Subject: Mid clamp for our module rail

Hello,

We make aluminium mounting rails for solar arrays and need a mid clamp: it stands in the gap between two framed modules, holds both down on the rail and bonds them to it. Our installers work on pitched roofs, often with one hand free, and lose time and parts on loose fixings. We expect to need 500,000 a year.

The rail is open at the top. Its slot is 24 mm wide between lips 8 mm thick. Above the lips is a recess 30.5 mm wide and 2 mm deep, on whose edges the frames rest. Under the lips there is room 34.5 mm wide and 26 mm deep. Frames are 30 to 47 mm high, and one clamp must suit them all. The glass starts 10 mm in from the frame's edge and must stay uncovered, but we want the clamp to reach at least 7 mm over each frame.

The clamp should arrive in one piece, go in from above anywhere along the rail with a push of no more than 20 N, and then stand up by itself. It should set the gap between the modules without a gauge, at no more than 20 mm. Crews carry a 13 mm socket and torque wrenches that reach 20 N m. To limit shading, nothing may stand more than 15 mm above the frames. A module must be replaceable from above.

Each clamp must hold 4 kN of uplift, shared by its two frames, and weigh no more than 100 g, as crews carry them up by the bag. It lives outdoors for 25 years at -40 to 85 °C. Bonding is to UL 2703, with at most 0.1 ohm from frame to rail.

Our own small metal and plastic parts plant will make it. Its moulds open in a straight line, without side slides, and assembly is by hand at a bench.

Regards,
Product manager, mounting systems

## Design

**What the rail and the frames ask for**

The clamp has to reach from under the rail's lips to the top of the frames. From the lips' undersides that is 8 + 2 + 30 = 40 mm on the lowest frame and 57 mm on the highest, so 17 mm of adjustment is needed, plus room to slide a module in.

The 13 mm socket points to an M8 hexagon bolt. It comes waxed, and I set 9 N m, inside the crews' 20 N m. With friction of 0.15 to 0.1, this gives 9,000 / (0.2 + friction × 9.3 mm), or about 5.6 to 8 kN. The lower figure exceeds the 4 kN of uplift, so the frames stay pressed down as long as the wrench's scatter and later losses take less than 1.6 kN. The upper one sizes the metal: 4 kN on each frame and each lip.

**Where the spare bolt length goes**

A stud rising from the rail with a nut on top would also adjust. But a stud long enough for a 47 mm frame stands 17 mm further out of a 30 mm one, and breaks the 15 mm height limit. A fixed bracket for each frame height loses the range.

So the head stays on top and the tail goes down into the rail. Finger underside to head top is then 6.2 + 0.8 + 5.3 = 12.3 mm on every frame.

The rail settles the length at 70 mm. On a 30 mm frame the tip reaches 23 mm below the lips, 3 mm clear of the floor. An 80 mm bolt would need 33 mm. A 65 mm bolt, with its tip flush in the nut, opens to only 44 mm above the rail. With 70 mm the fingers open to 49.1 mm and the teeth below them to 48.5 mm, so a 47 mm frame slides under.

**A foot that drops in and turns**

A nut fed in from the rail's end, with the clamp standing on it, can't get past a fitted module. One that drops through the slot and turns can go in wherever the rail is still open. Mine is 17.5 mm wide to pass the 24 mm slot and 34 mm long to lie across the 34.5 mm room, 5 mm under each lip. Two opposite corners are swept to a 17 mm radius and pass the walls. The other two are square but for a 2 mm radius and stop on them, in the direction in which the bolt tightens.

A plain threaded plate 3.5 mm thick is too weak. Half the bolt's load, even if it acts right at the lip's edge, has a lever of about 9.5 mm and gives 38 N m; the section beside the bore has 9.5 × 3.5² / 6 = 19.4 mm³, so the stress is at least 1,950 MPa. A solid block 11 mm high would weigh about 45 g against 20 g, and take the clamp to about 110 g. I keep the 3.5 mm plate and add a 13 mm collar up to 11 mm, braced by two gussets. This also gives 10.7 mm of thread.

The material is 17-4PH stainless, aged to yield at about 1,000 MPa. At this volume metal injection moulding gives collar, gussets and corners in one shot. It asks for draft on the collar and a flat underside to sinter on.

**Holding the foot upright with no hand on it**

A loose nut would hang crooked or fall through. A moulded retainer clips to it and does four jobs. Two tabs, 50 mm over their ends, lie across the rail as the nut goes in, and bend up when the clamp is pressed. After the quarter turn, wings 30 mm long drop into the 30.5 mm recess and stop it turning back. Four pads under the wings are pushed up 1 mm by the lips, and so draw the nut up against them from below. Two pegs on each wing set the gap between the frames.

The sheet is 1 mm thick and arched, so that in service the tabs lie in the slot below the frames. Slits part it from the two legs, which can then hold the nut while the sheet flexes. The material is black, sun-proof, toughened PA6, conditioned with moisture. Each leg has a window open at the top and tapered 3 degrees, so the catch at its foot needs no side slide.

**A plate that grips and bites, and pegs that space**

The top plate is 34 mm across. Two flaps 17 mm wide hang between the modules and keep the plate from turning with the bolt. They can't set the gap alone: with the clamp open their tips are 43 mm above the rail, too high for frames below about 45 mm. So the retainer's pegs space the frames' feet, whatever the plate's height. They measure 17.6 mm over their outsides, which leaves the flaps 0.3 mm on each side to drop in, and stand 4.6 mm above the edges on which the frames rest. On low frames the plate can still turn with the bolt until the flaps are in the gap. Their tips reach about 24 mm from the bolt, and the glass starts at 8.8 + 10 = 18.8 mm, so a turned plate would bring them down on it. A hand must keep the plate in line until they drop in, on a 30 mm frame for the first 13 mm of travel. Crews often have only one hand free, and it holds the wrench, so the flaps must become at least 16 mm longer, to start with their full width in the gap. That adds about 14 g and isn't in the model yet. Each frame is covered by 8.2 mm, or by 7.9 and 8.5 mm with the plate to one side: more than 7, and short of the glass. The gap leaves 2.9 mm on each side of the spring.

The raised back slopes down to three fingers on each side. Between them, four pointed teeth carry on down the slope to 0.6 mm below the fingers and pierce the anodising. A flat plate would need its points bent down separately.

Half the load acts about 9.8 mm from the washer's, a moment of 39 N m. The back beside the bolt hole is 24.2 mm wide. At 3.2 mm thick, in half-hard 301 with a yield of 760 MPa, it can take 24.2 × 3.2² / 4 × 760 = 47 N m before it folds. Strip of 2.5 mm would take 29 N m, and soft 304 at 250 MPa only 15 N m. Two embossed ribs and the flaps stiffen the back further.

The plate is notched in a progressive die and formed in one stroke, with inside bends of one thickness. Punching from the top leaves the teeth's lower edges sharp. It isn't tumbled, which would blunt them.

**Keeping the clamp open**

Without a spring the plate would drop on the bolt and block the next module. A coil of 0.8 mm stainless wire, 11.8 mm outside and 65 mm long when free, stands on a spigot on the retainer and lifts the plate against the washer and head. It is 52.5 mm long with the clamp open and 33.4 mm on a 30 mm frame, far from solid. I estimate its force at 4 to 12 N, against a clamp that weighs under 1 N. It carries none of the clamping load.

When a module is replaced the bolt comes out, and washer, plate and spring would slide off it, on a pitched roof perhaps onto someone. A silicone O-ring, 7 mm inside and 1.5 mm thick, holds them up against the head. It sits on the thread under the plate, inside the spring's top coils. Stretched over the bolt it is still 1.4 mm thick, in a gap of 1.1 mm, so it grips both. Even if it didn't turn with the bolt, it would move only 30 mm down the 70 mm thread before the bolt is free, and the pieces would still be on it.

**The bond through the clamp**

Current passes from the frames through the teeth to the plate, washer, bolt and nut. Four sharp rings on the nut enter the rail. Their crests total 3.9 mm², so even 5.6 kN presses them at 1,400 MPa, far more than aluminium resists.

**Bought parts and assembly**

The bolt (ISO 4017 M8 x 70, A2-70, waxed), the ribbed lock washer (DIN 9250 S8) and the O-ring (7 x 1.5, silicone) are bought.

At the bench the bolt stands on its head in a fixture. Washer and plate drop over it, the O-ring is rolled down its thread to the plate, and the spring is pushed over the ring. The retainer goes on the spring, spigot first, and is held by its wings while the nut snaps in. Both are then screwed on until the bolt's tip is flush with the nut's underside. The bolt then holds the clamp together for delivery.

**Check against the brief**

- Frames of 30 to 47 mm: met; the plate stops after 19.1 to 2.1 mm of travel.
- Gap of at most 20 mm, set without a gauge: met, 17.6 mm over the pegs, for every frame height. The pegs may stiffen the wings, so the push and the quarter turn have to be tested with them, and so has their hold against a module's shove.
- Reach of 7 mm over each frame, glass clear at 10 mm: met, 7.9 to 8.5 mm with the frames against the pegs. The fingers bear on the last 3.8 mm of that, where they are flat. On frames below about 45 mm the glass stays clear only if a hand keeps the plate in line until the flaps drop in; this stays open until the flaps are lengthened.
- Height above the frames: met, 12.3 mm of the 15 allowed.
- Torque and socket: met, 9 N m with the waxed bolt, where the wrenches reach 20, and 13 mm.
- Mass: met as drawn, about 85 g against 100; longer flaps would bring it to about 99 g, so it must then be worked out again.
- Uplift of 4 kN: the preload covers it when new, with at least 5.6 kN at a true 9 N m; how much is left after the teeth and rings have settled, and after years of heat and cold, is to be tested, and so is strength. At 8 kN I estimate up to 760 MPa in the plate, right at yield. In the nut I estimate 905 MPa at the bore and 1,020 MPa at a point on each gusset's toe, just past yield. The 0.8 mm fillet at the toes must grow, and the plate's lasting bend at 8 kN must be worked out, before samples are tested.
- Entry from above, wherever no module is fitted yet: met; the foot is at most 22 mm wide across the legs, and the slot 24 mm.
- Push of at most 20 N: to be tested; I estimate 14 N when cold or dry.
- Standing up by itself: to be tested; the pads should press with about 12 N.
- Bond of 0.1 ohm to UL 2703: to be tested.
- 25 years at -40 to 85 °C: to be tested.
- Module replaceable from above: met, provided the waxed stainless thread doesn't seize, which is to be tested; the foot stays in the rail. Bolt, washer, plate and spring come away together, held by the O-ring; its grip has to be tested, also when greased and aged.
- One piece on delivery, no side slides, bench assembly: met.

Three more weak spots remain. A dry bolt would need 16.3 N m for the same preload. But crews do grease stainless bolts, and at that torque grease would raise the preload to 10 to 14 kN, past the 9.6 kN at which the plate's back would fold by the sum above, and a folded plate can let a module go. So the bolt comes waxed, for 9 N m; its bond, and its preload when new, greased over the wax and refitted, have to be tested. The retainer's sheet strains by about 3.5% for a moment during the turn, close to yield for cold or dry PA6; cold samples must prove it. And the foot comes out of the rail only once the modules are off and the tabs are hooked up out of the slot.

**Greased bolts, loose pieces and low frames**

The waxed bolt's preload and bond, the O-ring's grip, and the pegs, for the push, the quarter turn and a module's shove, have still to be tested. All three hold up the clamp's release, and so do the longer flaps, the nut's larger fillet and the sum for the plate's bend.

design.py (build123d, millimetres) builds the pieces and their assembly, and ends with product, the parts list, where each made piece names the folder of its shop programs. Its other words: bodies: what moves as one, the first standing still; joins: how the copies of a body hold; joints: a tree, each at 0 in the pose drawn; followers: pushed along until they touch; springs: their two ends; order: each copy with the way it comes from, and how far; show: about six seconds of the product at work; stands: false if it is held, hung or bolted down; mounted: what a wall, door or bench holds; comes_out: pulls right out; part_of: the larger machine; carries: the load of its use; yearly: how many are made in a year; spec: the ratings, loads, sizes and flows of such a product; tools: tool points with their payload.

FILE: design.py
"""Mid clamp for framed solar modules, 30 to 47 mm high, on an open-topped rail."""
from math import acos, cos, degrees, radians, sin, tan

from build123d import *


# Bolt ISO 4017 M8 x 70 and ribbed lock washer DIN 9250 S8
THREAD, PITCH, BOLT_L, POINT = 8, 1.25, 70, 0.6
HEAD_AF, HEAD_H, HEAD_CHAMFER = 13, 5.3, 30
WASHER_D, WASHER_BORE, WASHER_T = 13, 8.4, 0.8
TRAVEL = 22  # from open to the rail's floor; frames of 47 to 30 mm stop the plate at 2 to 19

# Top plate: z = 0 is the top of its back
SHEET, BEND_R = 3.2, 3.2
BACK_L, BACK_W, PLATE_W = 32.6, 12.5, 34
RISE, SLOPE = 3, 45  # the back stands above the fingers on sloping sides
END_FINGER_W, MID_FINGER_W = 4.2, 5.8
TOOTH_W, ROOT_R, BITE = 5.4, 1.2, 0.6  # the teeth reach below the fingers, through the frame's anodising
NECK_W, NECK_R, STUB_L = 11.5, 0.45, 0.5
FLAP_W, FLAP_L, FLAP_ANGLE, FLAP_R = 17, 7, 70, 1.6
RIB_X, RIB_L, RIB_W, RIB_H = 10, 12, 2.8, 0.7
BOLT_HOLE = 8.4  # ISO 273 fine, in plate and retainer

# The maker's own rail (not 41 mm strut): a recess 30.5 x 2 above its lips and 34.5 of room under them
RAIL_SLOT, LIP_T = 24, 8

# Channel nut: z = 0 is its underside
NUT_L, NUT_W, NUT_T, NUT_R = 34, 17.5, 3.5, 2
GUSSET_L, GUSSET_W = 23, 4
RING_X, RING_Y, RING_D, RING_H, RING_LAND = 13.7, 4.3, 3, 0.4, 0.15
COLLAR_D, COLLAR_TOP = 13, 11
CREST_L, CREST_W, CREST_Z = 12, 3, 8  # top of the gussets
GUSSET_FILLET, FOOT_FILLET = 1.2, 0.8
MOUTH = 0.3  # the thread's countersink
LUG_W, LUG_Y, LUG_Z, LEAD_IN = 2.5, 10, 2, 30

# Retainer, in the nut's coordinates
WALL, ARCH_TOP, ARCH_R = 1, 13.5, 90
TAB_L, TAB_W, WING_L, WING_W, CORNER_R = 50, 20.5, 30, 28, 1.5
SLIT_R, SLIT_W, SLIT_FROM = 10, 1, 33
SLIT_END = 2.4  # a round relief at each end of the slits
SLOT_W, SLOT_Y, SLOT_T, POST = 4.4, 10, 2.8, 1.5
BEVEL = 0.5  # under the rim, so that the wings ride up over the rail's edges
PAD_CIRCLE, PAD_ANGLE, PAD_R, PAD_W = 14, 20, 2.5, 0.8
PRELOAD = 1  # the rail's lips push the pads up so far
SPIGOT_D, SPIGOT_H = 9.8, 0.8
PEG_D, PEG_H, PEG_X, PEG_PLAY = 3, 5, 12.5, 0.3  # the pegs space the frames by the flaps' width and this play on each side
HUB_WALL, HUB_CHAMFER, HUB_DRAFT = 0.9, 0.45, 0.5
KEY_W, KEY_TOP, KEY_R = 6.4, 11.6, 2.8  # the hub's notches
SILL_H, SILL_PLAY, LEG_PLAY = 1.8, 0.1, 1
ROOT_FILLET, PLAY, DRAFT, SHUT_OFF = 0.5, 0.25, 1, 3

# Spring
SPRING_D, WIRE, COILS = 11.8, 0.8, 9  # coiled right-handed
SPRING_FREE = 65
O_RING = 1.5  # cord of the ring that holds washer, plate and spring on the bolt

PLATE_Z = BOLT_L - WASHER_T  # open, the bolt's tip is flush with the nut's underside
SPRING_L = PLATE_Z - SHEET - ARCH_TOP
MID_R = BEND_R + SHEET / 2
SLOPE_L = (RISE - 2 * MID_R * (1 - cos(radians(SLOPE)))) / sin(radians(SLOPE))
TOOTH_L = (RISE + BITE - BEND_R * (1 - cos(radians(SLOPE)))) / sin(radians(SLOPE)) - SLOPE_L
FINGER_L = (PLATE_W - BACK_W) / 2 - 2 * MID_R * sin(radians(SLOPE)) - SLOPE_L * cos(radians(SLOPE))
NECK_X = BACK_L / 2 + STUB_L
NOTCH_W = (BACK_L - MID_FINGER_W) / 2 - END_FINGER_W
TOOTH_X = (MID_FINGER_W + NOTCH_W) / 2
SILL_Z = LUG_Z - SILL_PLAY
PAD_Z = NUT_T + RING_H + LIP_T - PRELOAD
UPRIGHT = (Align.CENTER, Align.CENTER, Align.MIN)
HANGING = (Align.CENTER, Align.CENTER, Align.MAX)


def sheet_section(flat, *runs):
    """Half a section through the plate: a flat from the middle, then each run's bend downward and its straight."""
    with BuildSketch() as section:
        with BuildLine():
            path = Line((0, -SHEET / 2), (flat, -SHEET / 2))
            for angle, length in runs:
                path = JernArc(path @ 1, path % 1, MID_R, -angle)
                if length:
                    path = Line(path @ 1, path @ 1 + (path % 1) * length)
        trace(line_width=SHEET)
    return section.sketch


def past_bend(flat, angle):
    """The underside just past a bend that starts at x = flat; its x runs down the slope."""
    return Pos(flat, 0, -SHEET - BEND_R) * Rot(0, angle, 0) * Pos(0, 0, BEND_R)


def rib():
    """A shallow bead across the back, standing on z = 0."""
    radius = (RIB_W**2 / 4 + RIB_H**2) / (2 * RIB_H)
    with BuildPart() as bead:
        with BuildSketch(Plane.XY.offset(RIB_H - radius)):
            SlotCenterToCenter(RIB_L - RIB_W, 2 * radius, rotation=90)
            split(bisect_by=Plane.YZ)
        revolve(axis=Axis((0, 0, RIB_H - radius), (0, 1, 0)))
        split(bisect_by=Plane.XY)
    return bead.part


def tooth_outline():
    """A bonding tooth between two round roots, from the foot of the sloping side."""
    with BuildSketch() as notch:
        Rectangle(2 * TOOTH_L, NOTCH_W, align=(Align.MIN, Align.CENTER))
        Polygon((0, -TOOTH_W / 2), (TOOTH_L, 0), (0, TOOTH_W / 2), align=None, mode=Mode.SUBTRACT)
        fillet(notch.vertices().group_by(Axis.X)[0], ROOT_R)
    with BuildSketch() as tooth:
        Rectangle(2 * TOOTH_L, NOTCH_W, align=(Align.MIN, Align.CENTER))
        add(notch.sketch, mode=Mode.SUBTRACT)
    return tooth.sketch


def flap_outline():
    """A flap on the stub of its neck, from the end of the neck's bend."""
    with BuildSketch() as flap:
        Rectangle(STUB_L, NECK_W, align=(Align.MIN, Align.CENTER))
        with Locations((STUB_L + FLAP_L / 2, 0)):
            RectangleRounded(FLAP_L, FLAP_W, FLAP_R)
        fillet(flap.vertices().sort_by_distance((STUB_L, 0))[:2], NECK_R)
    return flap.sketch


def make_top_plate():
    with BuildPart() as plate:
        # one quarter: the back with its sloping side, and the fingers that press the frame
        with BuildSketch(Plane.YZ):
            add(sheet_section(BACK_W / 2, (SLOPE, SLOPE_L)))
        extrude(amount=BACK_L / 2)
        for start, width in (0, MID_FINGER_W / 2), (BACK_L / 2 - END_FINGER_W, END_FINGER_W):
            with BuildSketch(Plane.YZ.offset(start)):
                add(sheet_section(BACK_W / 2, (SLOPE, SLOPE_L), (-SLOPE, FINGER_L)))
            extrude(amount=width)
        # the bonding tooth, which carries on down the slope
        with BuildSketch(Plane(Pos(TOOTH_X, 0) * Rot(0, 0, 90) * past_bend(BACK_W / 2, SLOPE) * Pos(SLOPE_L, 0))):
            add(tooth_outline())
        extrude(amount=SHEET)
        # the neck, and the flap that hangs between the modules and keeps the plate from turning
        with BuildSketch(Plane.XZ):
            add(sheet_section(NECK_X, (FLAP_ANGLE, 0)))
        extrude(amount=-NECK_W / 2)
        fillet(plate.edges().filter_by(Axis.Z).sort_by_distance((BACK_L / 2, NECK_W / 2, -SHEET / 2))[0], NECK_R)
        with BuildSketch(Plane(past_bend(NECK_X, FLAP_ANGLE))):
            add(flap_outline())
        extrude(amount=SHEET)
        split(bisect_by=Plane.XZ, keep=Keep.BOTTOM)
        mirror(about=Plane.XZ)
        # the embossed rib
        with Locations((RIB_X, 0, 0)):
            add(rib())
        with Locations((RIB_X, 0, -SHEET)):
            add(rib(), mode=Mode.SUBTRACT)
        mirror(about=Plane.YZ)
        Hole(BOLT_HOLE / 2)
    return plate.part


def make_channel_nut(bore=THREAD):
    with BuildPart() as nut:
        # collar for the thread
        with BuildSketch(Plane.XY.offset(NUT_T)):
            Circle(COLLAR_D / 2)
        extrude(amount=COLLAR_TOP - NUT_T, taper=DRAFT)
        # two gussets brace it along the nut
        with BuildSketch(Plane.XY.offset(NUT_T)):
            SlotOverall(GUSSET_L, GUSSET_W)
        with BuildSketch(Plane.XY.offset(CREST_Z)):
            SlotOverall(CREST_L, CREST_W)
        loft(ruled=True)
        fillet(nut.edges(Select.NEW), GUSSET_FILLET)
        # two opposite corners are swept round to turn in under the lips; the other two stop on the rail's walls
        with BuildSketch() as outline:
            Circle(NUT_L / 2)
            with PolarLocations(0, 2):
                Rectangle(NUT_L / 2, NUT_W / 2, align=Align.MIN)
            Rectangle(NUT_L, NUT_W, mode=Mode.INTERSECT)
            corners = outline.vertices().group_by(Axis.Y)
            fillet(corners[0] + corners[-1], NUT_R)
        extrude(amount=NUT_T)
        top = nut.faces().filter_by(Plane.XY).sort_by(Axis.Z)[1]
        fillet(top.inner_wires()[0].edges(), FOOT_FILLET)
        # bonding rings, which bite into the rail's lips
        with Locations((0, 0, NUT_T + RING_H)), GridLocations(2 * RING_X, 2 * RING_Y, 2, 2):
            Cone(RING_D / 2, RING_D / 2 - RING_H, RING_H, align=HANGING)
            Cone(RING_H / 2, RING_D / 2 - RING_H - RING_LAND, 2 * RING_H, align=HANGING, mode=Mode.SUBTRACT)
        # ramped lugs for the retainer's legs
        with BuildSketch(Plane.YZ):
            with Locations((0, LUG_Z)):
                Trapezoid(2 * LUG_Y, NUT_T - LUG_Z, 90 - LEAD_IN, align=(Align.CENTER, Align.MIN))
        extrude(amount=LUG_W / 2, both=True)
        with Locations((0, 0, COLLAR_TOP)):
            CounterSinkHole(bore / 2, THREAD / 2 + MOUTH, counter_sink_angle=90)
    return nut.part


def under_arch(drop=0):
    """All that lies under the retainer's arched top, or under a face so much below it."""
    with BuildPart() as room:
        with BuildSketch(Plane.YZ):
            with Locations((0, ARCH_TOP - ARCH_R)):
                Circle(ARCH_R - drop)
            Rectangle(2 * TAB_L, 2 * TAB_L, mode=Mode.INTERSECT)
        extrude(amount=TAB_L, both=True)
    return room.part


def leg_wedge(width, bottom):
    """A leg, or the window in it, tapering from the height of the arch's crown down to bottom."""
    height = ARCH_TOP - bottom
    lean = height * tan(radians(SHUT_OFF))
    with BuildPart() as wedge:
        with Locations((0, SLOT_Y, bottom + height / 2)):
            Wedge(width, height, SLOT_T, lean, lean, width - lean, SLOT_T - lean, rotation=(-90, 0, 0))
    return wedge.part


def legs():
    """Both legs, rounded outside to turn freely in the rail's slot."""
    radius = RAIL_SLOT / 2 - LEG_PLAY
    with BuildPart() as pair:
        with PolarLocations(0, 2):
            add(leg_wedge(SLOT_W + 2 * POST, SILL_Z - SILL_H))
        Cone(radius - ARCH_TOP * tan(radians(DRAFT)), radius, ARCH_TOP, align=UPRIGHT, mode=Mode.INTERSECT)
    return pair.part


def hub():
    """A sleeve round the nut's collar. Two tall notches key on the gussets and leave the wings free to bend."""
    bore = COLLAR_D / 2 + PLAY
    lean = (ARCH_TOP - NUT_T) * tan(radians(HUB_DRAFT))
    with BuildPart() as sleeve:
        with BuildSketch(Plane.XZ) as wall:
            Polygon((bore, NUT_T), (bore + HUB_WALL, NUT_T), (bore + HUB_WALL + lean, ARCH_TOP), (bore - lean, ARCH_TOP), align=None)
            chamfer(wall.vertices().sort_by_distance((bore, NUT_T))[0], HUB_CHAMFER)
        revolve(axis=Axis.Z)
        with BuildSketch(Plane.YZ) as notch:
            with Locations((0, NUT_T)):
                Trapezoid(KEY_W, KEY_TOP - NUT_T, 90 - DRAFT, align=(Align.CENTER, Align.MIN))
            fillet(notch.vertices().group_by(Axis.Y)[-1], KEY_R)
        extrude(amount=COLLAR_D, both=True, mode=Mode.SUBTRACT)
    return sleeve.part


def slits():
    """Two slits part the tabs from the legs, so the catches stay shut as the sheet flexes. Round ends spread the strain."""
    slit_x = SLOT_W / 2 + POST + SLIT_W / 2
    with BuildSketch() as cuts:
        with BuildLine():
            arc = CenterArc((0, 0), SLIT_R, SLIT_FROM, degrees(acos(slit_x / SLIT_R)) - SLIT_FROM)
            jog = Line(arc @ 1, (slit_x, SLOT_Y + SLOT_T / 2))
        for run in arc, jog:
            SlotArc(run, SLIT_W)
        with Locations(arc @ 0):
            Circle(SLIT_END / 2)
        with Locations((0, SLOT_Y)):
            Rectangle(slit_x, (SLOT_T + SLIT_W) / 2, align=Align.MIN)
        mirror(about=Plane.YZ)
        mirror(about=Plane.XZ)
    return cuts.sketch


def make_retainer():
    with BuildPart() as retainer:
        # the arched sheet: finger tabs along the rail and wings across it
        with BuildSketch() as cross:
            RectangleRounded(TAB_W, TAB_L, CORNER_R)
            RectangleRounded(WING_L, WING_W, CORNER_R)
            fillet(cross.vertices().sort_by_distance((0, 0))[:4], CORNER_R / 2)
        extrude(amount=ARCH_TOP + WALL)
        add(under_arch(WALL), mode=Mode.SUBTRACT)
        chamfer(retainer.edges(Select.NEW), BEVEL)
        extrude(slits(), amount=ARCH_TOP + WALL, mode=Mode.SUBTRACT)
        # hub
        add(hub())
        fillet(retainer.edges(Select.NEW), ROOT_FILLET)
        # four rounded pads stand on the lips and draw the nut up; they turn inside the rail's recess
        with Locations((0, 0, PAD_Z + PAD_R)):
            for angle in -PAD_ANGLE, PAD_ANGLE:
                with PolarLocations(PAD_CIRCLE, 2, angle):
                    Cylinder(PAD_R, PAD_W, rotation=(0, 90, 0))
        # legs, each with a window whose sill snaps under a lug
        add(legs())
        with PolarLocations(0, 2):
            add(leg_wedge(SLOT_W, SILL_Z), mode=Mode.SUBTRACT)
        add(under_arch(), mode=Mode.INTERSECT)
        # round the posts' roots, where the legs bend, and the windows' corners
        posts = retainer.edges().filter_by(Axis.X).filter_by_position(Axis.Z, COLLAR_TOP, ARCH_TOP - WALL)
        roots = posts.filter_by_position(Axis.Y, -SLOT_Y, SLOT_Y).filter_by(lambda edge: edge.length < 2 * POST)
        corners = retainer.edges().filter_by(Axis.Y).filter_by_position(Axis.Z, SILL_Z - PLAY, SILL_Z + PLAY)
        fillet(roots + corners, ROOT_FILLET)
        # four pegs on the wings space the frames' feet
        with Locations((0, 0, ARCH_TOP - WALL)), GridLocations(2 * PEG_X, FLAP_W + 2 * PEG_PLAY - PEG_D, 2, 2):
            Cone(PEG_D / 2, PEG_D / 2 - (PEG_H + WALL) * tan(radians(DRAFT)), PEG_H + WALL, align=UPRIGHT)
        # a spigot centres the spring
        with Locations((0, 0, ARCH_TOP + SPIGOT_H)):
            Cylinder(SPIGOT_D / 2, SPIGOT_H + WALL / 2, align=HANGING)
            Hole(BOLT_HOLE / 2)
    return retainer.part


def make_spring():
    with BuildPart() as spring:
        Cylinder(SPRING_D / 2, SPRING_L, align=UPRIGHT)
        Hole(SPRING_D / 2 - WIRE)
    return spring.part


def make_lock_washer():
    with BuildPart() as washer:
        Cylinder(WASHER_D / 2, WASHER_T, align=UPRIGHT)
        Hole(WASHER_BORE / 2)
    return washer.part


def make_retaining_ring():
    """The O-ring as it sits, squeezed between the bolt's thread and the spring's top coils."""
    with BuildPart() as ring:
        Cylinder(SPRING_D / 2 - WIRE, O_RING, align=HANGING)
        Hole(THREAD / 2)
    return ring.part


def make_bolt():
    with BuildPart() as bolt:
        with BuildSketch():
            RegularPolygon(HEAD_AF / 2, 6, major_radius=False)
        extrude(amount=HEAD_H)
        rim = HEAD_AF / 2 + HEAD_H / 2 / tan(radians(HEAD_CHAMFER))
        with BuildSketch(Plane.XZ):
            Polygon((0, 0), (HEAD_AF / 2, 0), (rim, HEAD_H / 2), (HEAD_AF / 2, HEAD_H), (0, HEAD_H), align=None)
        revolve(axis=Axis.Z, mode=Mode.INTERSECT)
        Cylinder(THREAD / 2, BOLT_L, align=HANGING)
        chamfer(bolt.edges().sort_by(Axis.Z)[0], POINT)
    return bolt.part


if __name__ == "__main__":
    assembly = Compound(children=[
        Location((0, 0, 0)) * make_channel_nut(),  # Channel nut-1
        Location((0, 0, 0)) * make_retainer(),  # Retainer-1
        Location((0, 0, ARCH_TOP)) * make_spring(),  # Spring-1
        Location((0, 0, PLATE_Z)) * make_top_plate(),  # Top plate-1
        Location((0, 0, PLATE_Z)) * make_lock_washer(),  # Lock washer-1
        Location((0, 0, PLATE_Z - SHEET)) * make_retaining_ring(),  # Retaining ring-1
        Location((0, 0, BOLT_L), (0, 0, 30)) * make_bolt(),  # Bolt-1
    ])

product = {
    "name": "Solar module mid clamp",
    "yearly": 500000,
    "pieces": {
        # aged to 35 HRC, so that it bears the bolt's 8 kN and its rings stay sharp
        "Channel nut": {"folder": "channel_nut", "material": "stainless steel 17-4PH", "finish": "stainless steel",
                        "threads": [{"male": False, "d": THREAD, "pitch": PITCH, "from": [0, 0, 0], "to": [0, 0, COLLAR_TOP - MOUTH]}]},
        "Retainer": {"folder": "retainer", "material": "PA6", "finish": "black plastic"},  # toughened, sun-proof and moisture-conditioned
        "Spring": {"folder": "spring", "material": "stainless spring steel 301", "finish": "stainless steel"},
        # half-hard 301 strip (yield 760 MPa, bends at 1 x its thickness), not full spring temper
        "Top plate": {"folder": "top_plate", "material": "stainless spring steel 301", "temper": "half hard", "finish": "stainless steel"},
        "Lock washer": {"bought": "ribbed lock washer DIN 9250 S8, A2", "material": "stainless steel 304", "finish": "stainless steel", "grams": 0.5},
        # keeps washer, plate and spring on the bolt when a module is replaced
        "Retaining ring": {"bought": "O-ring 7 x 1.5, silicone", "material": "silicone rubber", "finish": "black rubber", "grams": 0.06},
        # A2-70, passivated and bought waxed: 9 N m gives 5.6 to 8 kN at a friction of 0.15 to 0.1. The harder nut keeps it from galling
        "Bolt": {"bought": f"ISO4017 M{THREAD}x{BOLT_L}", "material": "stainless steel 304", "finish": "stainless steel"},
    },
    # washer, ring and spring aren't fixed to the plate and only travel with it
    "bodies": {"base": ["Channel nut-1", "Retainer-1"], "bolt": ["Bolt-1"], "plate": ["Top plate-1", "Lock washer-1", "Retaining ring-1", "Spring-1"]},
    "joins": [["Retainer-1", "Channel nut-1", "snap"]],
    # the nut's quarter turn into the rail has no joint, as the rail is no piece of the clamp
    "joints": [
        {"name": "tighten", "type": "screw", "on": "base", "moves": "bolt", "at": [0, 0, 0], "axis": [0, 0, -1],
         "pitch": PITCH, "range": [-360 * COLLAR_TOP / PITCH, 360 * TRAVEL / PITCH], "comes_out": True},
        {"name": "plate", "type": "turn-slide", "on": "base", "moves": "plate", "at": [0, 0, PLATE_Z], "axis": [0, 0, -1],
         "range": [-COLLAR_TOP, TRAVEL]},
    ],
    # a hard push can also slide the plate and its ring down the bolt
    "followers": [{"joint": "plate.slide", "between": ["Lock washer-1", "Bolt-1"], "toward": -1}],
    "springs": [{"copy": "Spring-1", "from": ["base", [0, 0, ARCH_TOP]], "to": ["plate", [0, 0, ARCH_TOP + SPRING_L]]}],
    "order": [
        {"put": ["Bolt-1"]},  # on its head, so that all else comes over its tip
        {"put": ["Lock washer-1"], "from": [0, 0, -1], "travel": BOLT_L + 5},
        {"put": ["Top plate-1"], "from": [0, 0, -1], "travel": BOLT_L + 5},
        {"put": ["Retaining ring-1"], "from": [0, 0, -1], "travel": BOLT_L + 5},
        {"put": ["Spring-1"], "from": [0, 0, -1], "travel": BOLT_L + 5},
        {"put": ["Retainer-1"], "from": [0, 0, -1], "travel": 20},
        {"put": ["Channel nut-1"], "from": [0, 0, -1], "travel": 15},  # it snaps into the retainer, and both are screwed on
    ],
    "show": [
        {"move": {"plate.turn": 90}, "seconds": 0.7},
        {"move": {"plate.turn": 0}, "seconds": 0.7},
        {"move": {"tighten": 360 * TRAVEL / PITCH}, "seconds": 3},
        {"move": {"tighten": 0}, "seconds": 2},
    ],
    "carries": [{"on": ["Top plate-1"], "newtons": 4000, "way": [0, 0, 1]}],  # the modules' uplift on the fingers
    "stands": False,
    "mounted": ["Channel nut-1"],  # under the rail's lips
    "part_of": "solar module mounting rail",
    "spec": {
        "size": [None, TAB_L, BOLT_L + HEAD_H], "grams": 85, "use": "outdoor", "celsius": [-40, 85],
        "volts": 1000, "amps": 30, "ka": 0.75, "watts_lost": 0,  # the array's ratings; the clamp is only its protective bond, UL 2703
        "mates": [["Channel nut-1", f"rail slot {RAIL_SLOT}"], ["Top plate-1", "module frames 30 to 47"], ["Bolt-1", "13 mm socket"]],
        # between fitted modules the bolt unscrews and lifts out with the plate; the nut turns out of the rail once they are off
        "swap": {"pull": [0, 0, 1], "grip": "Top plate-1", "release": "tighten", "live": False, "tools": True},
        "work": [{"drive": "tighten", "by": "arm", "out": "plate.slide", "travel": TRAVEL, "newtons": 5600, "rated": 9000}],  # by a torque wrench
        "loads": [{"joint": "tighten", "newton_metres": 9},
                  {"on": "Top plate-1", "newtons": 8000, "way": [0, 0, 1]}],  # the frames, at the highest preload
    },
}
